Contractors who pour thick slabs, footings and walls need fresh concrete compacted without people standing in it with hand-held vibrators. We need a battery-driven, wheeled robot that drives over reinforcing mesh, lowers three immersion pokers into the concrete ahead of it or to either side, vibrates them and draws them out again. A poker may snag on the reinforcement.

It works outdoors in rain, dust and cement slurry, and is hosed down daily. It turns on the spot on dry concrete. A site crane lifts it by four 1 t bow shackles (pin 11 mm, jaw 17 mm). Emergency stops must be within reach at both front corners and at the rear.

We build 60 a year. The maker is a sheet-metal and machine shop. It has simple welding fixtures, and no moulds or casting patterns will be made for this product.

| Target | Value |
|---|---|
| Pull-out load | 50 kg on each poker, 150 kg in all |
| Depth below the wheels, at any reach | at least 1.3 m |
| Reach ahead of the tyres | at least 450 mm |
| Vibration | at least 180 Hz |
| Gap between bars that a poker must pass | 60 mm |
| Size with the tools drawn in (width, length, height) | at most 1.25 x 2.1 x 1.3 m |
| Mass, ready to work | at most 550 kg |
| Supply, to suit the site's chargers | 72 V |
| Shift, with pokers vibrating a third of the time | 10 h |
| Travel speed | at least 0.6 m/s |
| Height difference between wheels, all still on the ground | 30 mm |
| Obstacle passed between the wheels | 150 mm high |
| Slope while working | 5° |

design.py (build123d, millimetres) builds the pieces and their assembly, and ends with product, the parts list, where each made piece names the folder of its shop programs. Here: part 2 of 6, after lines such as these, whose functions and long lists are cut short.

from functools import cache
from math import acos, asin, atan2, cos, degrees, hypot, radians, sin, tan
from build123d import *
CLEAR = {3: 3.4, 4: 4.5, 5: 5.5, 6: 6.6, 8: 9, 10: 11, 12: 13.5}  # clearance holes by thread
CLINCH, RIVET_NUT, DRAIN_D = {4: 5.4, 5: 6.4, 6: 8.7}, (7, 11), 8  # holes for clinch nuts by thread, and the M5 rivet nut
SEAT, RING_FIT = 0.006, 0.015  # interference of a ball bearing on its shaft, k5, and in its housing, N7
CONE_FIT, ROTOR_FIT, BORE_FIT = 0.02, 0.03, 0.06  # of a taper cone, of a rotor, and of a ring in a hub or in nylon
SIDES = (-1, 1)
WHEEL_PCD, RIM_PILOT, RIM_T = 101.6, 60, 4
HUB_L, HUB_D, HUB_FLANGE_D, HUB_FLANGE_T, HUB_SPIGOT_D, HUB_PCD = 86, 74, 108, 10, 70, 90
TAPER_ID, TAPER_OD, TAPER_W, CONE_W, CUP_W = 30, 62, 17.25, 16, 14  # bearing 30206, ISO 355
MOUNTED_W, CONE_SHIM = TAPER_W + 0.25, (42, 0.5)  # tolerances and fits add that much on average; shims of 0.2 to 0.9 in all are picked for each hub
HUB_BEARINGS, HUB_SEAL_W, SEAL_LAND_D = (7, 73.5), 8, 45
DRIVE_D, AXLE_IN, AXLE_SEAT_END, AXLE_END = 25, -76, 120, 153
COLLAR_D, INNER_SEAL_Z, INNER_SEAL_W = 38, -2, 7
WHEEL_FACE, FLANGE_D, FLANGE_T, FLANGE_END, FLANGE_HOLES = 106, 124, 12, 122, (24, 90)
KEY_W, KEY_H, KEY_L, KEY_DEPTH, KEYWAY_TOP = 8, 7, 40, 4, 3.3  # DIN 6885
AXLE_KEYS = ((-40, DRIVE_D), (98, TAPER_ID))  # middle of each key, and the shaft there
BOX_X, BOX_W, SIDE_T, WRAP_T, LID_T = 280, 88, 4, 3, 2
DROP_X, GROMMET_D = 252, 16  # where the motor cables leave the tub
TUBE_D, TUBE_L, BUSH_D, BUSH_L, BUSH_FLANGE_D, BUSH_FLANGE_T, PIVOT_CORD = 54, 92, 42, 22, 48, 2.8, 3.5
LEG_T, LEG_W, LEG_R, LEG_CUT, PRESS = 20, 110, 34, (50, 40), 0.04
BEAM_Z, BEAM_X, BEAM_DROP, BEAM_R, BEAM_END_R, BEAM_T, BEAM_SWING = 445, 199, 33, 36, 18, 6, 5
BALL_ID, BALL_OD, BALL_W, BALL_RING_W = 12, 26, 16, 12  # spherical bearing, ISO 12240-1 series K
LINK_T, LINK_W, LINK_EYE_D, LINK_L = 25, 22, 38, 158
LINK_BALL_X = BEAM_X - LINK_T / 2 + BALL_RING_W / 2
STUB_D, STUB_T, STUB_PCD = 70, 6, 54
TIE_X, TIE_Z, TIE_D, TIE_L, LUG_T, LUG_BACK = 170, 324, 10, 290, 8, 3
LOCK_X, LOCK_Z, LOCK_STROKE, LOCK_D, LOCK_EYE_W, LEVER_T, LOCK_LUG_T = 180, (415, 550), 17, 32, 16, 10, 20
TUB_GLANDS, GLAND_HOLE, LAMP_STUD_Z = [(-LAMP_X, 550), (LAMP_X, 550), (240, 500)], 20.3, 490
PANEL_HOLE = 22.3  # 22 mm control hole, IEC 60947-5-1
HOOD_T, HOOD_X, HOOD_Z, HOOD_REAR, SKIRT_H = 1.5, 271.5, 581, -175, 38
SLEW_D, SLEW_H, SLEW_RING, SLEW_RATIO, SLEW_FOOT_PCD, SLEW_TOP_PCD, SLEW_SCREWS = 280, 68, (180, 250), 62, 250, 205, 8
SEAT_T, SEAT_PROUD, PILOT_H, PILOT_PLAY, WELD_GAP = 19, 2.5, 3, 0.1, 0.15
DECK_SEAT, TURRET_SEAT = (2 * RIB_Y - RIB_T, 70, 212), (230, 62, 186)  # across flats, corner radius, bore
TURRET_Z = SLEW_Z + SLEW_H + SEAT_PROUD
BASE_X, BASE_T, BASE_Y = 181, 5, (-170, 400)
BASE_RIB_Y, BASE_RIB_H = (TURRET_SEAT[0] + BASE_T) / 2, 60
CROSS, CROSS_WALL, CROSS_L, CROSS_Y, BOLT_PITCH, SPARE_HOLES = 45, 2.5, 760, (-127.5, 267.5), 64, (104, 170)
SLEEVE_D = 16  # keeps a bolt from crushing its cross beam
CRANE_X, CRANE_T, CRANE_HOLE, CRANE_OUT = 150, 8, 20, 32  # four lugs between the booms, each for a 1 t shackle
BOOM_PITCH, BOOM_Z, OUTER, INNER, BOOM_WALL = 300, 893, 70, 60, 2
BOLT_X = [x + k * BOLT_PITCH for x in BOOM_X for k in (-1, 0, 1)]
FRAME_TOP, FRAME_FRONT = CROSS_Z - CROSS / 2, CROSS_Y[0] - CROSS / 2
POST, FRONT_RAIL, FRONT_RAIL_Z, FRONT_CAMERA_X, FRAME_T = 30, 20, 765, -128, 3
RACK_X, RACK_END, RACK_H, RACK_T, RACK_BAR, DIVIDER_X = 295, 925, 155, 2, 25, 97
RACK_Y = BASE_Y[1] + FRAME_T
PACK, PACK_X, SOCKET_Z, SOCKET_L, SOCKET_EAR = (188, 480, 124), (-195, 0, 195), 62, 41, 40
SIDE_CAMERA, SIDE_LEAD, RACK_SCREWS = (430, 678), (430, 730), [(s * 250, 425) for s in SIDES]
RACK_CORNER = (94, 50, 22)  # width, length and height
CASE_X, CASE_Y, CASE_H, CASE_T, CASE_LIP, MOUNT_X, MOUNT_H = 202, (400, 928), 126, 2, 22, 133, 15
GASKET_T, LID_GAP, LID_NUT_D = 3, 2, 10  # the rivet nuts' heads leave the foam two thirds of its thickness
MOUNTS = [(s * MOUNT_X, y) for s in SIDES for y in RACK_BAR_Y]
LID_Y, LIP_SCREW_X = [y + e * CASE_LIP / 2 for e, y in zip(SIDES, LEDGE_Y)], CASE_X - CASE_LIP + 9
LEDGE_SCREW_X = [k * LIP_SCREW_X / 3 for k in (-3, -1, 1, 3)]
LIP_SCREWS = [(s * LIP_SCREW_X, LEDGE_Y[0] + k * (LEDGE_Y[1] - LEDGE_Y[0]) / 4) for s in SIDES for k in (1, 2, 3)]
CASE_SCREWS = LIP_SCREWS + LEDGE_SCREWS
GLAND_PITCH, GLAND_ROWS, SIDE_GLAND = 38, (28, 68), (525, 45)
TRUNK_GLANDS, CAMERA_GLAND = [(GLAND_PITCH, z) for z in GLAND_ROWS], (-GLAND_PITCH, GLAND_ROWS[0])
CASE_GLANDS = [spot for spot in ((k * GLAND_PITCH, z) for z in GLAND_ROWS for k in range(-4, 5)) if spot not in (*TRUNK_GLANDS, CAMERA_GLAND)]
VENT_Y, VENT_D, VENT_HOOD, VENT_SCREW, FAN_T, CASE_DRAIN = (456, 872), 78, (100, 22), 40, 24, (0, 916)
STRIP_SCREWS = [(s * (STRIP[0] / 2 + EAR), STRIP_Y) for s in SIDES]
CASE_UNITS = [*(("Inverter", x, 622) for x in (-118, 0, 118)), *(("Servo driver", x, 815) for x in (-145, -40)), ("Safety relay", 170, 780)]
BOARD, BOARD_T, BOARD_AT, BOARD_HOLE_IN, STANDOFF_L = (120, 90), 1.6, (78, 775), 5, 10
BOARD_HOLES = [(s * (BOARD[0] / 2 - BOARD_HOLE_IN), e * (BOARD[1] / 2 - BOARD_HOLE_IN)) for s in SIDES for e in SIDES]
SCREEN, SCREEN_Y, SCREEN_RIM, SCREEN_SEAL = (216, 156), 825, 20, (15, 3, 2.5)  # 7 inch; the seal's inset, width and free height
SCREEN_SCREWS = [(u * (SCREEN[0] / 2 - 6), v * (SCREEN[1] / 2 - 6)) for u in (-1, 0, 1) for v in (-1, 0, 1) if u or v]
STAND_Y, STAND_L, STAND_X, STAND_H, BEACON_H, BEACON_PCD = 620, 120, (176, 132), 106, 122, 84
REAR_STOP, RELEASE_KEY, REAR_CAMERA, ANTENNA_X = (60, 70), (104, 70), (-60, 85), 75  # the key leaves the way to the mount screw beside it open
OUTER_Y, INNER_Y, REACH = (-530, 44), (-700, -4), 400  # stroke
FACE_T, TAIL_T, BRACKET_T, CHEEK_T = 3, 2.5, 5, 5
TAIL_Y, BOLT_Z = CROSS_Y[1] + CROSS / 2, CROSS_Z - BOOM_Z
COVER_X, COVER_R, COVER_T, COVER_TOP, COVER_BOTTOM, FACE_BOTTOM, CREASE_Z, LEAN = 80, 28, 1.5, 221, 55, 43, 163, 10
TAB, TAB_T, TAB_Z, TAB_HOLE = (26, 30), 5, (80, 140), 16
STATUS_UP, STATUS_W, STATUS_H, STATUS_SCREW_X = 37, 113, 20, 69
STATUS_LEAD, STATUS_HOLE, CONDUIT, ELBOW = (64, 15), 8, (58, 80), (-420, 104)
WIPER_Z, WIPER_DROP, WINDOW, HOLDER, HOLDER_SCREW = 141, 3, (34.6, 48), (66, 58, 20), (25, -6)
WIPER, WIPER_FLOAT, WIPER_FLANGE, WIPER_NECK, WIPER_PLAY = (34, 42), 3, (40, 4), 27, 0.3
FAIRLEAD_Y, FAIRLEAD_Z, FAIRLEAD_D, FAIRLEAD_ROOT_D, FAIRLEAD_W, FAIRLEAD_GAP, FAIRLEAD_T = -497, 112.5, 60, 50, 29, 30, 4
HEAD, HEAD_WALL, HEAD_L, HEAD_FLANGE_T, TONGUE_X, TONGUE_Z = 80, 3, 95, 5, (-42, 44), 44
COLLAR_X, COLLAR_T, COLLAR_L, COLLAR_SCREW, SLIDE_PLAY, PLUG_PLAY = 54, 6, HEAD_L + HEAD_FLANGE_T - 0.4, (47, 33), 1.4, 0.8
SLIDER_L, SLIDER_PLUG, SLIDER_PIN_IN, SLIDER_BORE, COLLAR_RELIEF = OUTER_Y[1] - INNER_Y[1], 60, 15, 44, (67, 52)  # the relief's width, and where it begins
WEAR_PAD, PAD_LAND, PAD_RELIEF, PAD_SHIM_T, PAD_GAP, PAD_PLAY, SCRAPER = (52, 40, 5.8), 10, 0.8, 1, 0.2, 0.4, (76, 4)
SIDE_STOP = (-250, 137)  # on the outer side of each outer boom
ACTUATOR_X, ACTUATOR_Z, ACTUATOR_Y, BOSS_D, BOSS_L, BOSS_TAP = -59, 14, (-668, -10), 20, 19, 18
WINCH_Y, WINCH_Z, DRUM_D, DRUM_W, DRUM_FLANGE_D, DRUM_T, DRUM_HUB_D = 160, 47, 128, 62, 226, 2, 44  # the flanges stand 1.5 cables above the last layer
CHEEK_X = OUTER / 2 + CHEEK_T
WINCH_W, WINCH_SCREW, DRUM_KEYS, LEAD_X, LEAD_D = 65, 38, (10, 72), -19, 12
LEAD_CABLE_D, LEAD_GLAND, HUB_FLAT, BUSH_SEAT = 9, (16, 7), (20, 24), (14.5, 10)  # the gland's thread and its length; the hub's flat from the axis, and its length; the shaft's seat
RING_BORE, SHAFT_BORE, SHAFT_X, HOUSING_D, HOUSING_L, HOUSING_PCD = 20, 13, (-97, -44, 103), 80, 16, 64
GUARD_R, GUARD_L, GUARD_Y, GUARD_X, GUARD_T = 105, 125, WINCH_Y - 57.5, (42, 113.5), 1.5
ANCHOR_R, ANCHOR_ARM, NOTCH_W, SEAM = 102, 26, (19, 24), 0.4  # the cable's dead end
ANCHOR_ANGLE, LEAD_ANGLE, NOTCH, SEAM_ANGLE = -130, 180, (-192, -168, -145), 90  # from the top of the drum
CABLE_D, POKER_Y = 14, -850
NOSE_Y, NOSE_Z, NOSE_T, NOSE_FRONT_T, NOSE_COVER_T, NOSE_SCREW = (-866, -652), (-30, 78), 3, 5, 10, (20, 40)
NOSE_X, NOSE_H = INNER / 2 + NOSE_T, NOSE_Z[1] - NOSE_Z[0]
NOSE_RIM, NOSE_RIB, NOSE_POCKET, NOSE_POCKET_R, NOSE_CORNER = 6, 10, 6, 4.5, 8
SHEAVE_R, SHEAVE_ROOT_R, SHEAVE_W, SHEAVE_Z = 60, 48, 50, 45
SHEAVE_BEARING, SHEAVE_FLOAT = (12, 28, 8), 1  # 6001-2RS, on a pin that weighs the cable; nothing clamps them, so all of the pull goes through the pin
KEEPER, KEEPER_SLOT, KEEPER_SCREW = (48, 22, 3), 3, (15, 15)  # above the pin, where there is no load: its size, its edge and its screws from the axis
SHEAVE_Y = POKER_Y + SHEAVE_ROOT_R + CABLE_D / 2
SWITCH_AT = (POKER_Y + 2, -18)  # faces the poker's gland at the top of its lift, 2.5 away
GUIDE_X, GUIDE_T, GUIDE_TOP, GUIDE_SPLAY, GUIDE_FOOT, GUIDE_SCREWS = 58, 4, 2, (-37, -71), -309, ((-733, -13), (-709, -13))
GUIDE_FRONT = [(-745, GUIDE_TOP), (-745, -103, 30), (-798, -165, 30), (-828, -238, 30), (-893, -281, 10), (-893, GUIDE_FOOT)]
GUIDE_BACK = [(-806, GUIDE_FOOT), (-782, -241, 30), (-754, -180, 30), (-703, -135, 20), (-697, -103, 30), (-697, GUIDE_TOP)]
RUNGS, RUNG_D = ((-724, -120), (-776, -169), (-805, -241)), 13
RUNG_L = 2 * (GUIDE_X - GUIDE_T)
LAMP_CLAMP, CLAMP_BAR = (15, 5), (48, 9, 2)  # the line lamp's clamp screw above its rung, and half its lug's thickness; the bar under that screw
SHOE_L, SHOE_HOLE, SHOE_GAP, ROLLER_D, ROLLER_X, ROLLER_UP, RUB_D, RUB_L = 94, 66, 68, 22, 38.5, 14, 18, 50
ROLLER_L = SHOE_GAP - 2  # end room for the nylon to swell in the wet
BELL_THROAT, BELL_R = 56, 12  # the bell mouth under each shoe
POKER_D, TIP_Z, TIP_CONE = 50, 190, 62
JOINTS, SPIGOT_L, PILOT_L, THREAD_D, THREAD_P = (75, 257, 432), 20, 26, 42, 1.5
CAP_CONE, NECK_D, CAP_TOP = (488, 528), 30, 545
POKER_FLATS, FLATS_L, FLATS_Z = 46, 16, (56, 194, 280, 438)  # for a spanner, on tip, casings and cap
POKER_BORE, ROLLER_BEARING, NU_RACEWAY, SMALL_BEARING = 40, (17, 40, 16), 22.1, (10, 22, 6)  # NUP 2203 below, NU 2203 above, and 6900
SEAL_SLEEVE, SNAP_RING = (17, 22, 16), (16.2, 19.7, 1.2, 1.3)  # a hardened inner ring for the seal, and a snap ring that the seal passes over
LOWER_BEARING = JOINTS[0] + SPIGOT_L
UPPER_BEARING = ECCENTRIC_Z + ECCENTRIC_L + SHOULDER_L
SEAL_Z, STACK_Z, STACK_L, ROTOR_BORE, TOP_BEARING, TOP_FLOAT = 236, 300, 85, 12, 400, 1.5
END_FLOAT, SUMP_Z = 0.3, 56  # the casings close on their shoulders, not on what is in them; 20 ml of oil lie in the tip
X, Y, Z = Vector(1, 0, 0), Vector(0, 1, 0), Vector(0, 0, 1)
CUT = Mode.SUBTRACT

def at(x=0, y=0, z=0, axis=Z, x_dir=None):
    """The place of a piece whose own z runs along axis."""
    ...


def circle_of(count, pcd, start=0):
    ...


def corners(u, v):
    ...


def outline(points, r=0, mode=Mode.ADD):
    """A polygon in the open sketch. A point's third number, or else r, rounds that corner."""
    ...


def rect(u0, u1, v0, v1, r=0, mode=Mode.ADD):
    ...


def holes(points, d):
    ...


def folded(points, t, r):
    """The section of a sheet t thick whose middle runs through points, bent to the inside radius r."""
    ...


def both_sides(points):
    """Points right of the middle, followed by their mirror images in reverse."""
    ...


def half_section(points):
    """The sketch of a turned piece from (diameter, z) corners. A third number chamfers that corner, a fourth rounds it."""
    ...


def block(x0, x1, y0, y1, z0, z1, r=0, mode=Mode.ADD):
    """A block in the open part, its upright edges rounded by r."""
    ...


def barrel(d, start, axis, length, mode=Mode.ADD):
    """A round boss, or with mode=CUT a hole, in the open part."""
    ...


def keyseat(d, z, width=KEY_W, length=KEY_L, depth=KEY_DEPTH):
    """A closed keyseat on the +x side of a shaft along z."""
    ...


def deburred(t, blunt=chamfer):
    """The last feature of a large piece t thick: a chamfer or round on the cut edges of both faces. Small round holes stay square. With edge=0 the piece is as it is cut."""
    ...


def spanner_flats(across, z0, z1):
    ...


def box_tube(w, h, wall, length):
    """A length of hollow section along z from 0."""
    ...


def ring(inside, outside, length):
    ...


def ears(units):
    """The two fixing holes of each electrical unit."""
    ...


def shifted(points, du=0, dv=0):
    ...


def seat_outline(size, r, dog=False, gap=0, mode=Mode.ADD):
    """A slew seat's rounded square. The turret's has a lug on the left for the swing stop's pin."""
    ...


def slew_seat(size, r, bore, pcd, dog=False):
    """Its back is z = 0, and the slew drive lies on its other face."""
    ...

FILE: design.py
def lever(reach, drop, end_r, sides, t, end_hole):
    """A plate on the beam's tube, with a tapered arm to each of the sides."""
    slope = atan2(drop, reach)
    back, belly = (slope + way * asin((BEAM_R - end_r) / hypot(reach, drop)) for way in (1, -1))
    with BuildPart() as plate:
        with BuildSketch(Plane.XZ):
            Circle(BEAM_R)
            with Locations(*((s * reach, -drop) for s in sides)):
                Circle(end_r)
            for s in sides:
                outline([(s * (x + way * r * sin(a)), z + way * r * cos(a)) for x, z, r, a, way in
                         ((0, 0, BEAM_R, back, 1), (reach, -drop, end_r, back, 1), (reach, -drop, end_r, belly, -1), (0, 0, BEAM_R, belly, -1))])
            Circle(TUBE_D / 2 + WELD_GAP, mode=CUT)
            holes([(s * reach, -drop) for s in sides], end_hole)
        extrude(amount=t / 2, both=True)
    return plate.part


@deburred(BEAM_T)
def make_beam_plate():
    return lever(BEAM_X, BEAM_DROP, BEAM_END_R, SIDES, BEAM_T, BALL_ID + 0.3)


@cache
def make_lock_lever():
    return lever(LOCK_X, BEAM_Z - LOCK_Z[0], 13, [1], LEVER_T, 10)


LINK_TAP = 32


@cache
def make_drop_link():
    """The eye takes a spherical bearing from the z = 0 side; a rod end screws into the top."""
    with BuildPart() as link:
        with BuildSketch():
            Circle(LINK_EYE_D / 2)
            rect(0, LINK_L, -LINK_W / 2, LINK_W / 2)
            Circle(BALL_OD / 2 - 1.5, mode=CUT)
        extrude(amount=LINK_T)
        barrel(BALL_OD - PRESS, (0, 0, 0), Z, BALL_RING_W, CUT)
        barrel(12, (LINK_L, 0, LINK_T / 2), -X, LINK_TAP, CUT)
        barrel(10.2, (LINK_L, 0, LINK_T / 2), -X, LINK_TAP + 6, CUT)
    return link.part


@cache
def make_link_lug():
    with BuildPart() as lug:
        with BuildSketch(Plane.XZ):
            reach = BEAM_X - LINK_T / 2 - TIE_X
            outline([(reach, -15), (reach, 15), (-15, 15, 15), (-15, -15, 15)])
            Circle(TIE_D / 2 + 0.15, mode=CUT)
        extrude(amount=LUG_T / 2, both=True)
    return lug.part


STUB_SHOULDER = BOX_X - BOX_W / 2 - LINK_BALL_X - BALL_W / 2
STUB_END = STUB_SHOULDER + BALL_W + 18


@cache
def make_link_stub():
    """Flanged pin on the inside of a front arm, for the drop link's lower eye."""
    with BuildPart() as stub:
        revolve(half_section([(0, -3), (30, -3, 0.5), (30, 0), (STUB_D, 0), (STUB_D, STUB_T, 1), (30, STUB_T), (30, 20, 2), (16, 20), (16, STUB_SHOULDER),
                              (BALL_ID, STUB_SHOULDER), (BALL_ID, STUB_END, 1.2), (0, STUB_END)]))
        for point in circle_of(4, STUB_PCD, 45):
            barrel(CLEAR[5], (*point, 0), Z, STUB_T, CUT)
    return stub.part


@cache
def make_link_tie_rod():
    return ring(0, TIE_D, TIE_L)


# ---------------------------------------------------------------- hubs

@cache
def make_hub():
    inner, outer, bore = HUB_BEARINGS[0] + MOUNTED_W, HUB_BEARINGS[1] - MOUNTED_W, TAPER_OD - BORE_FIT
    with BuildPart() as hub:
        revolve(half_section([(bore, -3.5, 0.8), (HUB_SPIGOT_D, -3.5, 0.5), (HUB_SPIGOT_D, 0), (HUB_FLANGE_D, 0, 0.5), (HUB_FLANGE_D, HUB_FLANGE_T, 1),
                              (HUB_D, HUB_FLANGE_T), (HUB_D, HUB_L, 1), (bore, HUB_L, 1), (bore, outer), (54, outer), (54, inner), (bore, inner)]))
        for point in circle_of(4, HUB_PCD, 45):
            barrel(CLEAR[8], (*point, 0), Z, HUB_FLANGE_T, CUT)
    return hub.part


@cache
def make_axle():
    collar, drive, seat = HUB_BEARINGS[0], DRIVE_D + SEAT, TAPER_ID + CONE_FIT
    with BuildPart() as axle:
        revolve(half_section([(0, AXLE_IN), (drive, AXLE_IN, 1), (drive, -3), (COLLAR_D, -3, 0.5), (COLLAR_D, collar, 0.5), (seat, collar), (seat, HUB_BEARINGS[1] - 1),
                              (TAPER_ID - 0.04, HUB_BEARINGS[1]), (TAPER_ID - 0.04, AXLE_SEAT_END, 0.5), (21.8, AXLE_SEAT_END), (21.8, AXLE_SEAT_END + 3),
                              (24, AXLE_SEAT_END + 3), (24, AXLE_END, 1), (0, AXLE_END)]))
        for z, d in AXLE_KEYS:
            keyseat(d, z)
    return axle.part


SPACER_L, SPACER_WALL = HUB_BEARINGS[1] - HUB_BEARINGS[0] - 2 * CONE_W - CONE_SHIM[1], 3.5


@cache
def make_cone_spacer():
    """Each hub is tried with 1 of shims and the nut tight; its play is read, and shims are taken out until 0.05 is left"""
    return ring(COLLAR_D - 2 * SPACER_WALL, COLLAR_D, SPACER_L)


@cache
def make_wheel_flange():
    """Its boss clamps the cones and their spacer, and is the land of the outer lip seal."""
    boss, back = HUB_BEARINGS[1], WHEEL_FACE - FLANGE_T
    with BuildPart() as flange:
        revolve(half_section([(TAPER_ID, boss, 0.8), (SEAL_LAND_D, boss, 1), (SEAL_LAND_D, back), (FLANGE_D, back, 1), (FLANGE_D, WHEEL_FACE, 1),
                              (RIM_PILOT, WHEEL_FACE), (RIM_PILOT, FLANGE_END, 1), (TAPER_ID, FLANGE_END, 0.5)]))
        block(0, TAPER_ID / 2 + KEYWAY_TOP, -KEY_W / 2, KEY_W / 2, boss, FLANGE_END, mode=CUT)
        for point in circle_of(4, WHEEL_PCD):
            barrel(12, (*point, back), Z, FLANGE_T, CUT)
        for point in circle_of(4, FLANGE_HOLES[1], 45):
            barrel(FLANGE_HOLES[0], (*point, back), Z, FLANGE_T, CUT)
    return flange.part


# ---------------------------------------------------------------- turret

@cache
def make_turret_seat():
    return slew_seat(*TURRET_SEAT, SLEW_TOP_PCD, dog=True)


@deburred(BASE_T)
def make_turret_base():
    with BuildPart() as plate:
        with BuildSketch():
            rect(-BASE_X, BASE_X, *BASE_Y, 3)
            seat_outline(*TURRET_SEAT[:2], dog=True, gap=WELD_GAP, mode=CUT)
            rect(-145, 145, 150, 370, 30, CUT)
        extrude(amount=BASE_T)
    return plate.part


@cache
def make_base_rib():
    """Takes the sides' load to the slew seat"""
    with BuildPart() as rib:
        with BuildSketch(Plane.XZ):
            outline(both_sides([(BASE_X, 0), (BASE_X, BASE_RIB_H - 25), (70, BASE_RIB_H, 40)]))
        extrude(amount=BASE_T / 2, both=True)
    return rib.part


@deburred(FRAME_T)
def make_turret_side():
    top = FRAME_TOP - TURRET_Z
    with BuildPart() as plate:
        with BuildSketch(Plane.YZ):
            outline([(FRAME_FRONT, 0), (BASE_Y[1], 0), (BASE_Y[1], RACK_H), (TAIL_Y + 15, RACK_H), (TAIL_Y, top), (FRAME_FRONT, top)])
            outline([(-85, 40), (50, 40), (-85, top - 25)], 10, CUT)  # windows
            outline([(90, 45), (210, top - 35), (-25, top - 35)], 10, CUT)
            outline([(135, 40), (340, 40), (260, top - 30)], 10, CUT)
        extrude(amount=FRAME_T / 2, both=True)
    return plate.part


@cache
def make_post():
    return box_tube(POST, POST, 2, FRAME_TOP - TURRET_Z - BASE_T)


@cache
def make_front_rail():
    with BuildPart() as rail:
        add(box_tube(FRONT_RAIL, FRONT_RAIL, 2, 2 * (BASE_X - POST)))
        barrel(CLEAR[8], (0, -FRONT_RAIL, BASE_X - POST + FRONT_CAMERA_X), Y, 2 * FRONT_RAIL, CUT)
    return rail.part


@deburred(FRAME_T)
def make_sill():
    with BuildPart() as plate:
        with BuildSketch(Plane.XZ):
            outline(both_sides([(BASE_X, 0), (BASE_X, 48, 2), (BASE_X - POST, 48), (110, 14, 10)]))
            holes([(s * 158, 25) for s in SIDES], 9)
        extrude(amount=FRAME_T)
    return plate.part


@cache
def make_brace():
    with BuildPart() as plate:
        with BuildSketch(Plane.XZ):
            outline([(0, 0), (0, -135), (8, -135), (85, -10), (85, 0)])
            outline([(16, -16), (16, -86), (60, -16)], 4, CUT)
        extrude(amount=FRAME_T / 2, both=True)
    return plate.part


@deburred(CROSS_WALL)
def make_cross_beam():
    with BuildPart() as beam:
        add(box_tube(CROSS, CROSS, CROSS_WALL, CROSS_L))
        for d, row in ((SLEEVE_D + 0.1, BOLT_X), (CLEAR[10], [s * x for s in SIDES for x in SPARE_HOLES])):
            for x in row:
                barrel(d, (0, -CROSS, CROSS_L / 2 + x), Y, 2 * CROSS, CUT)
    return beam.part


@cache
def make_beam_sleeve():
    return ring(CLEAR[10], SLEEVE_D, CROSS)


@cache
def make_crane_lug():
    """Stands on the side of a cross beam that faces the other one"""
    half = CROSS / 2 - CROSS_WALL
    with BuildPart() as lug:
        with BuildSketch(Plane.YZ):
            outline([(0, -half), (CRANE_OUT + half, -half, half), (CRANE_OUT + half, half, half), (0, half)])
            holes([(CRANE_OUT, 0)], CRANE_HOLE)
        extrude(amount=CRANE_T / 2, both=True)
    return lug.part


@deburred(FRAME_T)
def make_rack_wall():
    with BuildPart() as plate:
        with BuildSketch(Plane.XZ):
            outline(both_sides([(RACK_X, 0, 4), (RACK_X, RACK_H, 2)]))
            holes([(x, SOCKET_Z) for x in PACK_X], GROMMET_D)
            holes([(x + s * SOCKET_EAR, SOCKET_Z) for x in PACK_X for s in SIDES], CLINCH[5])
        extrude(amount=-FRAME_T)
    return plate.part


@deburred(RACK_T)
def make_rack_tray():
    x = RACK_X - RACK_T / 2
    with BuildPart() as tray:
        with BuildSketch(Plane.XZ):
            folded(both_sides([(x, RACK_H), (x, RACK_T / 2)]), RACK_T, RACK_T)
        extrude(amount=RACK_Y - RACK_END)
        barrel(CLEAR[8], (-RACK_X, SIDE_CAMERA[0] - RACK_Y, SIDE_CAMERA[1] - TURRET_Z), X, 2 * RACK_X, CUT)
        barrel(STATUS_HOLE + 2, (-RACK_X, SIDE_LEAD[0] - RACK_Y, SIDE_LEAD[1] - TURRET_Z), X, 2 * RACK_X, CUT)
        for x, y in RACK_SCREWS:
            barrel(CLEAR[6], (x, y - RACK_Y, 0), Z, RACK_T, CUT)
        with BuildSketch(Plane.YZ):  # windows
            for y in (70, 295):
                rect(y, y + 180, 30, RACK_H - 45, 20)
        extrude(amount=RACK_X, both=True, mode=CUT)
        for x in PACK_X:  # drains
            for y in (70, 295):
                block(x - 55, x + 55, y, y + 180, 0, RACK_T, 25, CUT)
    return tray.part


@cache
def make_rack_corner():
    """Guards a lower front corner of the rack. Measured from the rack's edge."""
    width, length, height = RACK_CORNER
    with BuildPart() as angle:
        with BuildSketch(Plane.YZ):
            folded([(length, -RACK_T / 2), (-RACK_T * 1.5, -RACK_T / 2), (-RACK_T * 1.5, height)], RACK_T, RACK_T)
        extrude(amount=width / 2, both=True)
        barrel(CLEAR[6], (0, RACK_SCREWS[0][1] - BASE_Y[1], 0), -Z, RACK_T, CUT)
    return angle.part


@deburred(RACK_T)
def make_rack_divider():
    height, length = RACK_H - RACK_BAR - RACK_T, RACK_END - RACK_Y
    with BuildPart() as plate:
        with BuildSketch(Plane.YZ):
            rect(0, length, 0, height)
            for y in (45, 280):
                rect(y, y + 200, 30, height - 30, 20, CUT)
        extrude(amount=RACK_T / 2, both=True)
    return plate.part


@cache
def make_rack_bar():
    """Rivet nuts on top take the control box's mounts, and at the back the packs' screws"""
    half = RACK_X - RACK_T
    with BuildPart() as bar:
        add(box_tube(RACK_BAR, RACK_BAR, 2, 2 * half))
        for s in SIDES:
            barrel(RIVET_NUT[0], (0, 0, half + s * MOUNT_X), X, RACK_BAR, CUT)
        for x in PACK_X:
            barrel(RIVET_NUT[0], (0, 0, half + x), -Y, RACK_BAR, CUT)
    return bar.part


@cache
def make_control_box():
    x, top = CASE_X - CASE_T / 2, CASE_H - CASE_T / 2
    with BuildPart() as case:
        with BuildSketch(Plane.XZ.offset(-CASE_Y[0])):
            folded(both_sides([(CASE_LIP - CASE_X, top), (-x, top), (-x, CASE_T / 2)]), CASE_T, CASE_T)
        extrude(amount=CASE_Y[0] - CASE_Y[1])
        for points, d in ((MOUNTS, CLEAR[5]), (ears(CASE_UNITS) + STRIP_SCREWS, CLINCH[5]), (shifted(BOARD_HOLES, *BOARD_AT), 4.2)):
            for point in points:
                barrel(d, (*point, 0), Z, CASE_T, CUT)
        for point in LIP_SCREWS:
            barrel(RIVET_NUT[0], (*point, CASE_H), -Z, CASE_T, CUT)
        barrel(DRAIN_D, (*CASE_DRAIN, 0), Z, CASE_T, CUT)
        barrel(GLAND_HOLE, (-CASE_X, *SIDE_GLAND), X, 2 * CASE_X, CUT)
        for y in VENT_Y:
            for point, d in (((y, CASE_H / 2), VENT_D), *((point, CLEAR[4]) for point in shifted(corners(VENT_SCREW, VENT_SCREW), y, CASE_H / 2))):
                barrel(d, (-CASE_X, *point), X, 2 * CASE_X, CUT)
    return case.part


def case_end(cutouts):
    with BuildPart() as plate:
        with BuildSketch(Plane.XZ):
            rect(-CASE_X, CASE_X, 0, CASE_H, 2 * CASE_T)
            for points, d in cutouts:
                holes(points, d)
        extrude(amount=CASE_T / 2, both=True)
    return plate.part


@cache
def make_gland_plate():
    return case_end([([*CASE_GLANDS, CAMERA_GLAND], GLAND_HOLE), (TRUNK_GLANDS, GLAND_HOLE + 5)])


@deburred(CASE_T)
def make_stop_plate():
    return case_end([([REAR_STOP, RELEASE_KEY], PANEL_HOLE), ([REAR_CAMERA], CLEAR[8])])


@deburred(CASE_T)
def make_lid_ledge():
    """Closes the gasket's seat across each end of the box"""
    with BuildPart() as strip:
        with BuildSketch():
            RectangleRounded(2 * CASE_X, CASE_LIP, 3)
            holes([(x, 0) for x in LEDGE_SCREW_X], RIVET_NUT[0])
        extrude(amount=-CASE_T)
    return strip.part


@cache
def make_lid_gasket():
    """Closed-cell EPDM with an adhesive back, at its free thickness"""
    with BuildPart() as gasket:
        with BuildSketch():
            rect(CASE_T - CASE_X, CASE_X - CASE_T, *LID_Y, 3)
            rect(CASE_LIP - CASE_X, CASE_X - CASE_LIP, *CASE_Y, 3, CUT)
            holes(CASE_SCREWS, LID_NUT_D + 0.5)
        extrude(amount=GASKET_T)
    return gasket.part


@deburred(CASE_T)
def make_control_lid():
    with BuildPart() as lid:
        with BuildSketch():
            rect(-CASE_X, CASE_X, *LID_Y, 3)
            holes(CASE_SCREWS, CLEAR[5])
            rect(-ANTENNA_X - 30, ANTENNA_X + 30, STAND_Y - 35, STAND_Y + 35, 20, CUT)
            holes(shifted(SCREEN_SCREWS, 0, SCREEN_Y), CLINCH[4])
            with Locations((0, SCREEN_Y)):
                RectangleRounded(SCREEN[0] - 2 * SCREEN_RIM + 1, SCREEN[1] - 2 * SCREEN_RIM + 1, 3, mode=CUT)
        extrude(amount=CASE_T)
    return lid.part


@deburred(CASE_T)
def make_beacon_stand():
    with BuildPart() as stand:
        with BuildSketch(Plane.XZ):
            folded(both_sides([(STAND_X[0], 0.4), (STAND_X[1], STAND_H - CASE_T / 2)]), CASE_T, CASE_T)
        extrude(amount=STAND_L / 2, both=True)
        for k in (-1, 0, 1):
            barrel(12.4, (k * ANTENNA_X, 0, 0), Z, STAND_H, CUT)
        for point in circle_of(2, BEACON_PCD):
            barrel(CLINCH[4], (*point, 0), Z, STAND_H, CUT)
    return stand.part


@deburred(HOOD_T)
def make_stand_end():
    with BuildPart() as plate:
        with BuildSketch(Plane.XZ):
            outline(both_sides([(STAND_X[0] + 1, 0), (STAND_X[1] + 0.7, STAND_H, 4)]))
        extrude(amount=HOOD_T / 2, both=True)
    return plate.part


@cache
def make_io_board():
    with BuildPart() as board:
        with BuildSketch():
            RectangleRounded(*BOARD, 2)
            holes(BOARD_HOLES, 3.2)
        extrude(amount=BOARD_T)
    return board.part


# ---------------------------------------------------------------- booms

LEANING = Plane((0, -FACE_T / 2, CREASE_Z), X, (0, -cos(radians(LEAN)), sin(radians(LEAN)))).offset(FACE_T / 2)  # the face above its crease
COVER_SCREWS = list(zip((OUTER_Y[0] + TAB_HOLE, TAIL_Y - TAB_HOLE), TAB_Z))
FACE_SCREWS = [(s * HOLDER_SCREW[0], WIPER_Z + HOLDER_SCREW[1]) for s in SIDES]


@cache
def make_outer_tube():
    """Precision tube, EN 10305-5, with its seam scraped; the bore stays bare and is greased."""
    return box_tube(OUTER, OUTER, BOOM_WALL, OUTER_Y[1] - OUTER_Y[0])


@cache
def make_inner_tube():
    length = INNER_Y[1] - INNER_Y[0]
    with BuildPart() as tube:
        add(box_tube(INNER, INNER, BOOM_WALL, length))
        barrel(6, (-INNER, 0, length - SLIDER_PIN_IN), X, 2 * INNER, CUT)
        barrel(BOSS_D + 0.2, (-INNER, -ACTUATOR_Z, ACTUATOR_Y[0] - INNER_Y[0]), X, 2 * INNER, CUT)
    return tube.part


@cache
def make_boom_face():
    top, bore = COVER_TOP - CREASE_Z, OUTER / 2 - BOOM_WALL
    with BuildPart() as face:
        with BuildSketch(Plane.YZ):
            folded([(-FACE_T / 2, -TONGUE_Z), (-FACE_T / 2, CREASE_Z), (top * tan(radians(LEAN)) - FACE_T / 2, COVER_TOP)], FACE_T, FACE_T)
        extrude(amount=COVER_X, both=True)
        fillet(face.faces().sort_by(Axis.Z)[-1].edges().sort_by(SortBy.LENGTH)[:2], COVER_R)
        with BuildSketch(Plane.XZ):
            for s, tongue in zip(SIDES, TONGUE_X):
                outline([(tongue, -TONGUE_Z), (s * COVER_X, -TONGUE_Z), (s * COVER_X, COVER_BOTTOM), (s * (COVER_X - 14), FACE_BOTTOM), (tongue, FACE_BOTTOM, 3)])
            rect(-bore, bore, -bore, bore, BOOM_WALL)
            with Locations((0, WIPER_Z - WIPER_DROP)):
                SlotCenterToCenter(2 * WIPER_FLOAT, WIPER_NECK + 1, rotation=90)
            for points, d in (([CONDUIT], GLAND_HOLE), (FACE_SCREWS, CLINCH[5])):
                with Locations(*points):
                    Circle(d / 2)
        extrude(amount=FACE_T, mode=CUT)
        with BuildSketch(LEANING):
            with Locations(*((s * STATUS_SCREW_X, STATUS_UP) for s in SIDES)):
                Circle(CLINCH[4] / 2)
            with Locations(STATUS_LEAD):
                Circle(STATUS_HOLE / 2)
        extrude(amount=-FACE_T, mode=CUT)
    return face.part


@cache
def make_boom_tail():
    x = COVER_X - COVER_T - 0.3
    with BuildPart() as plate:
        with BuildSketch(Plane.XZ):
            outline(both_sides([(x, BOLT_Z - CROSS / 2, 8), (x, COVER_TOP - COVER_T - 0.3, COVER_R - COVER_T)]))
            holes([(s * BOLT_PITCH, BOLT_Z) for s in SIDES], CLEAR[10])
        extrude(amount=-TAIL_T)
    return plate.part


@cache
def make_boom_bracket():
    half = OUTER / 2 + 0.2
    with BuildPart() as plate:
        with BuildSketch(Plane.XZ):
            outline(both_sides([(half, -OUTER / 2, 4), (half, -10), (50, -10, 4), (COVER_X, -40, 6), (COVER_X, -108, 8), (22, -158, 15)]))
            holes([(k * BOLT_PITCH, BOLT_Z) for k in (-1, 0, 1)], CLEAR[10])
            for s in SIDES:
                outline([(s * 26, -84), (s * 68, -84), (s * 47, -112)], 4, CUT)
            outline([(0, -84), (36, -126), (14, -144), (-14, -144), (-36, -126)], 4, CUT)
        extrude(amount=-BRACKET_T)
    return plate.part


def winch_cheek(cutouts):
    """Measured from the drum's axis"""
    bottom, front, rear = -OUTER / 2 - WINCH_Z, -45 - WINCH_Y, TAIL_Y - WINCH_Y
    with BuildPart() as plate:
        with BuildSketch(Plane.YZ):
            outline([(front, bottom + 5, 3), (OUTER_Y[1] - WINCH_Y, bottom + 5), (-100, bottom), (rear, bottom), (rear, -10), (55, 58, 20), (-55, 58, 20),
                     (OUTER_Y[1] - WINCH_Y, bottom + OUTER + 8, 20), (front, bottom + OUTER - 5, 3)])
            for points, d in cutouts:
                holes(points, d)
            holes([(-78, -25), (90, -42)], 50)
        extrude(amount=CHEEK_T / 2, both=True)
    return plate.part

@deburred(CHEEK_T)
def make_drive_cheek():
    return winch_cheek([([(0, 0)], 36), (corners(WINCH_SCREW, WINCH_SCREW), 5)])


@deburred(CHEEK_T)
def make_bearing_cheek():
    return winch_cheek([([(0, 0)], 30), (circle_of(4, HOUSING_PCD, 45), 5), ([(ACTUATOR_Y[1] - WINCH_Y, ACTUATOR_Z - WINCH_Z)], BOSS_D + 0.4)])


@cache
def make_cover_tab():
    with BuildPart() as tab:
        with BuildSketch(Plane.YZ):
            outline([(0, -TAB[1] / 2), (TAB[0], -TAB[1] / 2, 6), (TAB[0], TAB[1] / 2, 6), (0, TAB[1] / 2)])
            holes([(TAB_HOLE, 0)], 5)
        extrude(amount=TAB_T / 2, both=True)
    return tab.part


@cache
def make_actuator_boss():
    with BuildPart() as boss:
        revolve(half_section([(10, 0), (BOSS_D, 0, 0.5), (BOSS_D, BOSS_L, 0.5), (10, BOSS_L)]))
    return boss.part


ROD_BOSS_L = NOSE_X + INNER / 2 + BOSS_L


@cache
def make_rod_boss():
    """Passes through the inner tube and the nose's cheeks, and is welded to both of these."""
    with BuildPart() as boss:
        revolve(half_section([(0, 0), (BOSS_D, 0, 1), (BOSS_D, ROD_BOSS_L, 0.5), (0, ROD_BOSS_L)]))
        barrel(10, (0, 0, ROD_BOSS_L), -Z, BOSS_TAP, CUT)
        barrel(8.5, (0, 0, ROD_BOSS_L), -Z, BOSS_TAP + 4, CUT)
    return boss.part


def boom_cover(stop_side=0):
    x, front = COVER_X - COVER_T / 2, OUTER_Y[0] + 0.3
    with BuildPart() as cover:
        with BuildSketch(Plane.XZ.offset(-front)):
            folded(both_sides([(x, COVER_BOTTOM), (x, COVER_TOP - COVER_T / 2)]), COVER_T, COVER_R - COVER_T)
        extrude(amount=front - TAIL_Y - TAIL_T - 2)
        with BuildSketch(Plane.YZ):
            outline([(front, CREASE_Z), (front + 70 * tan(radians(LEAN)), CREASE_Z + 70), (front, CREASE_Z + 70)])
            with Locations(*COVER_SCREWS):
                Circle(CLEAR[5] / 2)
        extrude(amount=COVER_X, both=True, mode=CUT)
        with BuildSketch(Plane.YZ):
            with Locations((GUARD_Y, WINCH_Z)):
                SlotCenterToCenter(GUARD_L, 2 * GUARD_R + 3)
        extrude(amount=COVER_X, mode=CUT)
        barrel(70, (0, WINCH_Y, WINCH_Z), -X, COVER_X, CUT)
        barrel(GLAND_HOLE, (0, *ELBOW), -X, COVER_X, CUT)
        if stop_side:
            barrel(PANEL_HOLE, (0, *SIDE_STOP), X * stop_side, COVER_X, CUT)
    return cover.part


@deburred(COVER_T, fillet)
def make_boom_cover():
    return boom_cover()


@deburred(COVER_T, fillet)
def make_left_boom_cover():
    return boom_cover(-1)


@deburred(COVER_T, fillet)
def make_right_boom_cover():
    return boom_cover(1)


GUARD_W = (GUARD_X[1] - GUARD_X[0] - WELD_GAP) / 2  # two bands lie side by side, with a seam down the middle
GUARD_OPEN = 30  # degrees short of the bottom at which the band ends, for drainage and cables


@cache
def make_guard_band():
    with BuildPart() as band:
        with BuildSketch(Plane.YZ):
            SlotCenterToCenter(GUARD_L, 2 * GUARD_R)
            SlotCenterToCenter(GUARD_L, 2 * (GUARD_R - GUARD_T), mode=CUT)
            outline(both_sides([(GUARD_L / 2, 0), (GUARD_L / 2 + 2 * GUARD_R * tan(radians(GUARD_OPEN)), -2 * GUARD_R)]), mode=CUT)
        extrude(amount=GUARD_W)
    return band.part


@deburred(GUARD_T)
def make_guard_plate():
    with BuildPart() as plate:
        with BuildSketch(Plane.YZ):
            SlotCenterToCenter(GUARD_L, 2 * GUARD_R)
            holes([(WINCH_Y - GUARD_Y, e * WINCH_SCREW) for e in SIDES], CLEAR[5])
        extrude(amount=GUARD_T)
    return plate.part


@cache
def make_wiper_holder():
    """The wiper's flange is shut in between the face and the pocket in its back."""
    half = WIPER_FLANGE[0] / 2 + WIPER_PLAY
    with BuildPart() as holder:
        with BuildSketch():
            RectangleRounded(*HOLDER[:2], 3)
            RectangleRounded(*WINDOW, 13, mode=CUT)
            holes([(s * HOLDER_SCREW[0], HOLDER_SCREW[1]) for s in SIDES], CLEAR[5])
        extrude(amount=HOLDER[2])
        block(-half, half, -WINDOW[1] / 2, WINDOW[1] / 2, 0, WIPER_FLANGE[1] + WIPER_PLAY, 6.5, CUT)
    return holder.part


@cache
def make_fairlead_lug():
    """Measured from the roller's axis"""
    face = OUTER_Y[0] - FAIRLEAD_Y
    with BuildPart() as lug:
        with BuildSketch(Plane.YZ):
            outline([(face, -25), (12, -12, 10), (12, 12, 10), (face, 12)])
            Circle(CLEAR[8] / 2, mode=CUT)
        extrude(amount=FAIRLEAD_T / 2, both=True)
    return lug.part


@cache
def make_fairlead_sleeve():
    return ring(CLEAR[8], 12, FAIRLEAD_GAP)


@cache
def make_fairlead_roller():
    end = FAIRLEAD_W / 2
    groove = [(FAIRLEAD_D, end - 3), (FAIRLEAD_ROOT_D + 3, 6.5), (FAIRLEAD_ROOT_D, 3)]
    with BuildPart() as roller:
        revolve(half_section([(12.3, end, 0.5), (FAIRLEAD_D, end, 0.5), *groove, *((d, -z) for d, z in groove[::-1]), (FAIRLEAD_D, -end, 0.5), (12.3, -end, 0.5)]))
    return roller.part


def pad_places(z, face, way):
    """The running face of a wear pad on each of the four sides. With way = 1 the pad lies outside that face, with -1 inside."""
    return [Rot(0, 0, 90 * k) * at(0, face, z, Y * way) * Pos(0, 0, WEAR_PAD[2]) * Rot(180, 0, 0) for k in range(4)]


FRONT_PADS = pad_places(-(WEAR_PAD[1] + PAD_PLAY) / 2, INNER / 2 + PAD_GAP, 1)
REAR_PADS = pad_places(SLIDER_L / 2, OUTER / 2 - BOOM_WALL - PAD_GAP / 2, -1)


def pad_pockets(pads, below):
    with Locations(*(place * Pos(0, 0, -below) for place in pads)):
        Box(WEAR_PAD[0] + PAD_PLAY, WEAR_PAD[1] + PAD_PLAY, WEAR_PAD[2] + below + 1, align=(Align.CENTER, Align.CENTER, Align.MIN), mode=CUT)


def pad_blank(z0, z1):
    block(-WEAR_PAD[0] / 2, WEAR_PAD[0] / 2, -WEAR_PAD[1] / 2, WEAR_PAD[1] / 2, z0, z1, 2)


@cache
def make_wear_pad():
    width, length, t = WEAR_PAD
    with BuildPart() as pad:
        pad_blank(0, t)
        block(PAD_LAND - width / 2, width / 2 - PAD_LAND, -length, length, t - PAD_RELIEF, t, mode=CUT)
    return pad.part


@cache
def make_pad_shim():
    with BuildPart() as shim:
        pad_blank(-PAD_SHIM_T, 0)
    return shim.part


@cache
def make_slide_head():
    return box_tube(HEAD, HEAD, HEAD_WALL, HEAD_L)


def head_plate(bore, r, screw, t):
    """The notch gives way to the actuator's rod."""
    with BuildPart() as plate:
        with BuildSketch():
            RectangleRounded(2 * COLLAR_X, 2 * TONGUE_Z, 6)
            RectangleRounded(bore, bore, r, mode=CUT)
            holes([(ACTUATOR_X, ACTUATOR_Z)], 26)
            holes(corners(*COLLAR_SCREW), screw)
        extrude(amount=t)
    return plate.part


@cache
def make_head_flange():
    return head_plate(HEAD - 2 * HEAD_WALL, HEAD_WALL, 5, HEAD_FLANGE_T)


@cache
def make_collar_plate():
    """Takes the front pads' drag and carries the scraper. Slid forward along the tube, it lets those pads and their shims out."""
    return head_plate(INNER + 3, 4, CLEAR[5], COLLAR_T)


@cache
def make_scraper():
    with BuildPart() as scraper:
        with BuildSketch():
            RectangleRounded(SCRAPER[0], SCRAPER[0], 8)
            RectangleRounded(INNER, INNER, 2 * BOOM_WALL, mode=CUT)
        extrude(amount=SCRAPER[1])
    return scraper.part


@cache
def make_slide_collar():
    """A cage in the head, whose mouth is z = 0. The front pads lie in its slots, and their drag goes through its whole wall to the face"""
    with BuildPart() as collar:
        with BuildSketch():
            RectangleRounded(HEAD - 2 * HEAD_WALL - SLIDE_PLAY, HEAD - 2 * HEAD_WALL - SLIDE_PLAY, 4)
            RectangleRounded(INNER + SLIDE_PLAY, INNER + SLIDE_PLAY, 3, mode=CUT)
        extrude(amount=-COLLAR_L)
        chamfer(collar.faces().sort_by(Axis.Z)[0].outer_wire().edges(), 0.8)
        pad_pockets(FRONT_PADS, 2)
        with BuildSketch(Plane.XY.offset(-COLLAR_RELIEF[1])):
            RectangleRounded(COLLAR_RELIEF[0], COLLAR_RELIEF[0], 3)
        extrude(amount=-COLLAR_L, mode=CUT)
    return collar.part


@cache
def make_slider():
    """Bonded and pinned in the inner tube; it carries the rear pads"""
    head, plug, bore = OUTER - 2 * BOOM_WALL - SLIDE_PLAY, INNER - 2 * BOOM_WALL - PLUG_PLAY, SLIDER_BORE / 2
    with BuildPart() as slider:
        block(-head / 2, head / 2, -head / 2, head / 2, 0, SLIDER_L, 4)
        block(-plug / 2, plug / 2, -plug / 2, plug / 2, -SLIDER_PLUG, 0, 4)
        chamfer([e for k in (0, -1) for e in slider.faces().sort_by(Axis.Z)[k].edges()], 1)
        block(-bore, bore, -bore, bore, -SLIDER_PLUG, SLIDER_L, 10, CUT)
        barrel(6.6, (-INNER, 0, -SLIDER_PIN_IN), X, 2 * INNER, CUT)
        pad_pockets(REAR_PADS, PAD_SHIM_T)
    return slider.part


# ---------------------------------------------------------------- winches; each piece's z runs along the drum, its x up

LEAD_WAY = Vector(*circle_of(1, 2, LEAD_ANGLE)[0])


@cache
def make_drum_barrel():
    """Rolled and welded. The lead goes in through the notch, which is wider over the gland, for a box spanner; the hole gives way to the set screw."""
    with BuildPart() as shell:
        Cylinder(DRUM_D / 2, DRUM_W)
        Cylinder(DRUM_D / 2 - DRUM_T, DRUM_W, mode=CUT)
        with Locations(Rot(0, 0, SEAM_ANGLE)):
            Box(DRUM_D, SEAM, DRUM_W, align=(Align.MIN, Align.CENTER, Align.CENTER), mode=CUT)
        for width, end in zip(NOTCH_W, NOTCH[:0:-1]):
            with BuildSketch(Plane.XY.offset(-DRUM_W / 2)):
                outline([(0, 0), *(circle_of(1, 2 * DRUM_D, angle)[0] for angle in (NOTCH[0], end))])
            extrude(amount=width, mode=CUT)
        barrel(12, (0, 0, DRUM_KEYS[0]), X, DRUM_D, CUT)
    return shell.part


@cache
def make_drum_flange():
    with BuildPart() as flange:
        with BuildSketch():
            Circle(DRUM_FLANGE_D / 2)
            holes([(0, 0)], DRUM_HUB_D + 0.3)
            holes(circle_of(6, 84, LEAD_ANGLE), 28)
            holes(circle_of(1, 2 * ANCHOR_R, ANCHOR_ANGLE), CLEAR[6])
            holes(circle_of(1, 2 * ANCHOR_R, ANCHOR_ANGLE + 180), 11)  # in the other flange, it lets a key reach the clamp
        extrude(amount=DRUM_T / 2, both=True)
    return flange.part


@cache
def make_drum_hub():
    end = DRUM_W / 2 + DRUM_T
    with BuildPart() as hub:
        revolve(half_section([(DRIVE_D, -end, 0.8), (DRUM_HUB_D, -end, 0.5), (DRUM_HUB_D, end, 0.5), (DRIVE_D, end, 0.8)]))
        block(0, DRIVE_D / 2 + KEYWAY_TOP, -KEY_W / 2, KEY_W / 2, -end, end, mode=CUT)
        barrel(6, (0, 0, DRUM_KEYS[0]), X, DRUM_HUB_D, CUT)
        block(-DRUM_HUB_D, -HUB_FLAT[0], -DRUM_HUB_D, DRUM_HUB_D, LEAD_X - HUB_FLAT[1] / 2, LEAD_X + HUB_FLAT[1] / 2, mode=CUT)
        barrel(LEAD_GLAND[0], (0, 0, LEAD_X), LEAD_WAY, DRUM_HUB_D, CUT)
    return hub.part


@cache
def make_drum_shaft():
    """Hollow on the slip ring's side, for the poker's cores."""
    left, shoulder, right = SHAFT_X
    with BuildPart() as shaft:
        revolve(half_section([(SHAFT_BORE, left), (RING_BORE + SEAT, left, 0.8), (RING_BORE + SEAT, shoulder), (DRIVE_D - 0.04, shoulder, 0.8), (DRIVE_D - 0.04, CHEEK_X - 2),
                              (DRIVE_D + SEAT, CHEEK_X), (DRIVE_D + SEAT, right, 1), (0, right), (0, LEAD_X + 10), (SHAFT_BORE, LEAD_X + 7.6)]))
        for z in DRUM_KEYS:
            keyseat(DRIVE_D, z)
        barrel(LEAD_D, (0, 0, LEAD_X), LEAD_WAY, DRIVE_D, CUT)
        barrel(BUSH_SEAT[0], LEAD_WAY * BUSH_SEAT[1] + Z * LEAD_X, LEAD_WAY, DRIVE_D, CUT)
    return shaft.part


@cache
def make_bearing_housing():
    seat = HOUSING_L - 12  # bearing 6004
    with BuildPart() as housing:
        revolve(half_section([(36, 0), (HOUSING_D, 0, 0.5), (HOUSING_D, HOUSING_L, 0.5), (42 - RING_FIT, HOUSING_L, 0.5), (42 - RING_FIT, seat), (36, seat)]))
        for point in circle_of(4, HOUSING_PCD, 45):
            barrel(CLEAR[5], (*point, 0), Z, HOUSING_L, CUT)
    return housing.part


# ---------------------------------------------------------------- noses and guide frames

def nose_cheek(cutouts):
    """Measured from the sheave's axis. The load pin's two bores are reamed in line after welding."""
    (front, rear), (bottom, top) = NOSE_Y, NOSE_Z
    profile = [(front, bottom), (rear, bottom, 4), (rear, INNER / 2, 4), (INNER_Y[0] + 20, INNER / 2, 10), (SHEAVE_Y + 50, top, 20), (front, top)]
    with BuildPart() as plate:
        with BuildSketch(Plane.YZ):
            outline([(p[0] - SHEAVE_Y, p[1] - SHEAVE_Z, *p[2:]) for p in profile])
            for points, d in (([(SHEAVE_Y, SHEAVE_Z)], SHEAVE_BEARING[0]), ([(ACTUATOR_Y[0], ACTUATOR_Z)], BOSS_D + 0.2), (GUIDE_SCREWS, CLINCH[6]), *cutouts):
                holes(shifted(points, -SHEAVE_Y, -SHEAVE_Z), d)
        extrude(amount=NOSE_T / 2, both=True)
    return plate.part


KEEPER_SCREWS = [(SHEAVE_Y + e * KEEPER_SCREW[0], SHEAVE_Z + KEEPER_SCREW[1]) for e in SIDES]


@cache
def make_left_nose_cheek():
    return nose_cheek([(KEEPER_SCREWS, CLINCH[5])])


@cache
def make_pin_keeper():
    """Measured from the sheave's axis. It lies loose in the load pin's slot, and keeps the pin in and turned to the cable's pull"""
    length, height, t = KEEPER
    with BuildPart() as plate:
        with BuildSketch(Plane.YZ):
            rect(-length / 2, length / 2, KEEPER_SLOT + 0.2, KEEPER_SLOT + height, 3)
            holes(shifted(KEEPER_SCREWS, -SHEAVE_Y, -SHEAVE_Z), CLEAR[5])
        extrude(amount=-t)
    return plate.part


@cache
def make_right_nose_cheek():
    return nose_cheek([([SWITCH_AT], 12.4)])


@cache
def make_nose_front():
    with BuildPart() as plate:
        with BuildSketch():
            RectangleRounded(2 * NOSE_X, NOSE_H, 2)
            holes(corners(*NOSE_SCREW), 5)
        extrude(amount=NOSE_FRONT_T)
    return plate.part


NOSE_DIMPLE = (6, NOSE_H / 2 - NOSE_RIM)  # at each end of the rib
NOSE_POCKETS = [(*sorted((s * NOSE_RIB / 2, s * (NOSE_X - NOSE_RIM))), NOSE_RIM - NOSE_H / 2, NOSE_H / 2 - NOSE_RIM) for s in SIDES]


@cache
def make_nose_cover():
    """The ribbed buffer plate on the front of a nose."""
    with BuildPart() as cover:
        with BuildSketch():
            RectangleRounded(2 * NOSE_X, NOSE_H, NOSE_CORNER)
            holes(corners(*NOSE_SCREW), CLEAR[5])
        extrude(amount=NOSE_COVER_T)
        for pocket in NOSE_POCKETS:
            block(*pocket, NOSE_COVER_T - NOSE_POCKET, NOSE_COVER_T, NOSE_POCKET_R, CUT)
        for e in SIDES:
            barrel(NOSE_DIMPLE[0], (0, e * NOSE_DIMPLE[1], NOSE_COVER_T), -Z, 3, CUT)
    return cover.part


SHEAVE_GAP, SHEAVE_MIDDLE = (INNER - SHEAVE_W - SHEAVE_FLOAT) / 2, SHEAVE_W - 2 * SHEAVE_BEARING[2]


@cache
def make_sheave():
    end, seat, bore = SHEAVE_W / 2, SHEAVE_W / 2 - SHEAVE_BEARING[2], SHEAVE_BEARING[1] - BORE_FIT
    groove = [(2 * SHEAVE_R, end - 3), (2 * SHEAVE_ROOT_R + 6, end - 11), (2 * SHEAVE_ROOT_R, 5)]
    with BuildPart() as sheave:
        revolve(half_section([(bore, end, 0.5), (2 * SHEAVE_R, end, 0.5), *groove, *((d, -z) for d, z in groove[::-1]), (2 * SHEAVE_R, -end, 0.5),
                              (bore, -end, 0.5), (bore, -seat), (24, -seat), (24, seat), (bore, seat)]))
    return sheave.part


def tapped_ends(profile, length, d, core, depth):
    """A spacer along z, tapped from both ends."""
    with BuildPart() as spacer:
        revolve(half_section([(0, -length / 2), *((p[0], -p[1], *p[2:]) for p in profile[::-1]), *profile, (0, length / 2)]))
        for e in SIDES:
            barrel(d, (0, 0, e * length / 2), Z * -e, depth, CUT)
            barrel(core, (0, 0, e * length / 2), Z * -e, depth + 4, CUT)
    return spacer.part


@cache
def make_sheave_spacer():
    return ring(SHEAVE_BEARING[0] + 1, 16, SHEAVE_GAP)


@cache
def make_sheave_sleeve():
    return ring(SHEAVE_BEARING[0] + 1, 16, SHEAVE_MIDDLE)


@cache
def make_rung():
    return tapped_ends([(RUNG_D, RUNG_L / 2, 0.5)], RUNG_L, 5, 4.2, 12)


@cache
def make_lamp_clamp_bar():
    with BuildPart() as bar:
        with BuildSketch():
            RectangleRounded(*CLAMP_BAR[:2], 1.5)
            Circle(CLEAR[4] / 2, mode=CUT)
        extrude(amount=CLAMP_BAR[2])
    return bar.part


@deburred(GUIDE_T)
def make_right_guide_bar():
    """Measured from the poker's axis and the boom's tubes."""
    top, foot = NOSE_X + GUIDE_T / 2, GUIDE_X - GUIDE_T / 2
    with BuildPart() as bar:
        with BuildSketch(Plane.XZ):
            folded([(top, GUIDE_TOP), (top, GUIDE_SPLAY[0]), (foot, GUIDE_SPLAY[1]), (foot, GUIDE_FOOT)], GUIDE_T, GUIDE_T)
        extrude(amount=200, both=True)
        with BuildSketch(Plane.YZ):
            outline([(p[0] - POKER_Y, *p[1:]) for p in GUIDE_FRONT + GUIDE_BACK])
            holes(shifted(GUIDE_SCREWS, -POKER_Y), CLEAR[6])
            holes(shifted(RUNGS, -POKER_Y), CLEAR[5])
        extrude(amount=GUIDE_X, mode=Mode.INTERSECT)
    return bar.part


@deburred(GUIDE_T)
def make_left_guide_bar():
    return mirror(make_right_guide_bar(edge=0), Plane.YZ)


@cache
def make_shoe():
    with BuildPart() as plate:
        with BuildSketch():
            RectangleRounded(2 * GUIDE_X, SHOE_L, 3)
            Circle(SHOE_HOLE / 2 + WELD_GAP, mode=CUT)
        extrude(amount=-GUIDE_T)
    return plate.part


@cache
def make_shoe_bell():
    """Lines the shoe's hole and flares out below it, so that neither the cable nor a slanting poker meets an edge"""
    foot, rim = -2 - BELL_R, BELL_THROAT + 2 * BELL_R + 2
    with BuildPart() as bell:
        revolve(half_section([(BELL_THROAT, 0, 0, 1.5), (SHOE_HOLE, 0), (SHOE_HOLE, -GUIDE_T), (rim, -GUIDE_T), (rim, foot, 0.5), (BELL_THROAT, foot, 0, BELL_R)]))
    return bell.part


@cache
def make_shoe_lug():
    with BuildPart() as plate:
        with BuildSketch(Plane.XZ):
            outline(both_sides([(RUNG_L / 2 - 3, 0), (RUNG_L / 2 - 3, 27, 5), (RUB_L / 2, 27), (RUB_L / 2, 5)]))
            holes([(s * ROLLER_X, ROLLER_UP) for s in SIDES], CLEAR[6])
        extrude(amount=GUIDE_T / 2, both=True)
    return plate.part


@cache
def make_rub_bar():
    return ring(0, RUB_D, RUB_L)


@cache
def make_shoe_roller():
    end = ROLLER_L / 2
    with BuildPart() as roller:
        revolve(half_section([(6.3, -end), (ROLLER_D, -end, 1), (ROLLER_D, end, 1), (6.3, end)]))
    return roller.part


# ---------------------------------------------------------------- pokers

GROOVE_D, RECESS_D, OIL_SEAL, CHAMBER_D, WINDING_ROOM = 39, 33, (22, 35, 7), (37.4, 41), (37, STACK_Z - 15)
GROUND_BORE, PILOT_D = POKER_BORE - RING_FIT, POKER_BORE - 0.06
LOWER_SHOULDER, UPPER_SHOULDER = LOWER_BEARING + ROLLER_BEARING[2], UPPER_BEARING + ROLLER_BEARING[2]
CHAMBER_Z, SLEEVE_TOP = (LOWER_SHOULDER + 4, FLATS_Z[1] - 2), UPPER_SHOULDER + SEAL_SLEEVE[2]


def spigot(z, way, nose=39.6, length=SPIGOT_L):
    """The male half of a casing joint from its shoulder at z: O-ring groove, M42 x 1.5, nose."""
    return [(d, z + way * h, *c) for d, h, *c in ((GROOVE_D, 0), (GROOVE_D, 3.5), (THREAD_D, 3.5), (THREAD_D, 15), (nose, 16.2), (nose, length - END_FLOAT, 0.4))]


def socket(z, way):
    """The female half from its mouth at z: O-ring seat, M42 x 1.5, relief."""
    seat = THREAD_D + 0.3
    return [(d, z + way * h, *c) for d, h, *c in ((seat, 0, 0.4), (seat, 3.5), (THREAD_D, 3.5), (THREAD_D, 16.5), (seat, 16.5), (seat, 19.5))]


def casing(k, section):
    with BuildPart() as piece:
        revolve(half_section(section))
        spanner_flats(POKER_FLATS, FLATS_Z[k], FLATS_Z[k] + FLATS_L)
    return piece.part


@cache
def make_poker_tip():
    return casing(0, [(0, 0), (8, 0), (14, 4), (42, TIP_CONE - 18), (POKER_D, TIP_CONE), (POKER_D, JOINTS[0]), *spigot(JOINTS[0], 1),
                      (RECESS_D, LOWER_BEARING - END_FLOAT), (RECESS_D, SUMP_Z), (0, SUMP_Z)])


@cache
def make_eccentric_casing():
    """An outer ring goes in from each end, against a shoulder. The upper bore also centres the motor casing."""
    (low, high, _), (narrow, wide), (z0, z1) = JOINTS, CHAMBER_D, CHAMBER_Z
    return casing(1, [(POKER_D, low), (POKER_D, high), *socket(high, -1), (GROUND_BORE, high - 19.5, 0.5), (GROUND_BORE, UPPER_BEARING), (narrow, UPPER_BEARING),
                      (narrow, z1), (wide, z1), (wide, z0), (narrow, z0), (narrow, LOWER_SHOULDER), (GROUND_BORE, LOWER_SHOULDER), (GROUND_BORE, low + 19.5, 0.5), *socket(low, 1)[::-1]])


@cache
def make_motor_casing():
    """Its pilot shuts the upper bearing in, and holds the oil seal."""
    (low, high), (_, seal_d, seal_w) = JOINTS[1:], OIL_SEAL
    return casing(2, [(POKER_D, low), (POKER_D, high), *socket(high, -1), (GROUND_BORE, high - 19.5, 0.5), (GROUND_BORE, STACK_Z), (WINDING_ROOM[0], STACK_Z), WINDING_ROOM,
                      (RECESS_D, WINDING_ROOM[1]), (RECESS_D, SEAL_Z + seal_w), (seal_d, SEAL_Z + seal_w), (seal_d, low - PILOT_L + END_FLOAT, 0.5), *spigot(low, -1, PILOT_D, PILOT_L)[::-1]])


PLUG_ROOM, STOP_ROOM, STOP_L = (35, 500), (28, 514), 18  # the cap's bores, and where they end
STOP_END, MOTOR_TOP = STOP_ROOM[1] - STOP_L, JOINTS[2] - SPIGOT_L


@cache
def make_poker_cap():
    """It turns freely round the plug and the cable's stop until its gland is tightened."""
    joint = JOINTS[2]
    return casing(3, [(POKER_D, joint), (POKER_D, CAP_CONE[0]), (NECK_D + 2, CAP_CONE[1]), (NECK_D, CAP_TOP), (20, CAP_TOP), (20, CAP_TOP - 15), (18.5, CAP_TOP - 15),
                      (18.5, STOP_ROOM[1]), STOP_ROOM, (STOP_ROOM[0], PLUG_ROOM[1]), PLUG_ROOM, (PLUG_ROOM[0], MOTOR_TOP + END_FLOAT), *spigot(joint, -1)[::-1]])


LEAD_PCD, CORE_SLEEVE = 30, (3.2, 4.4, 16)
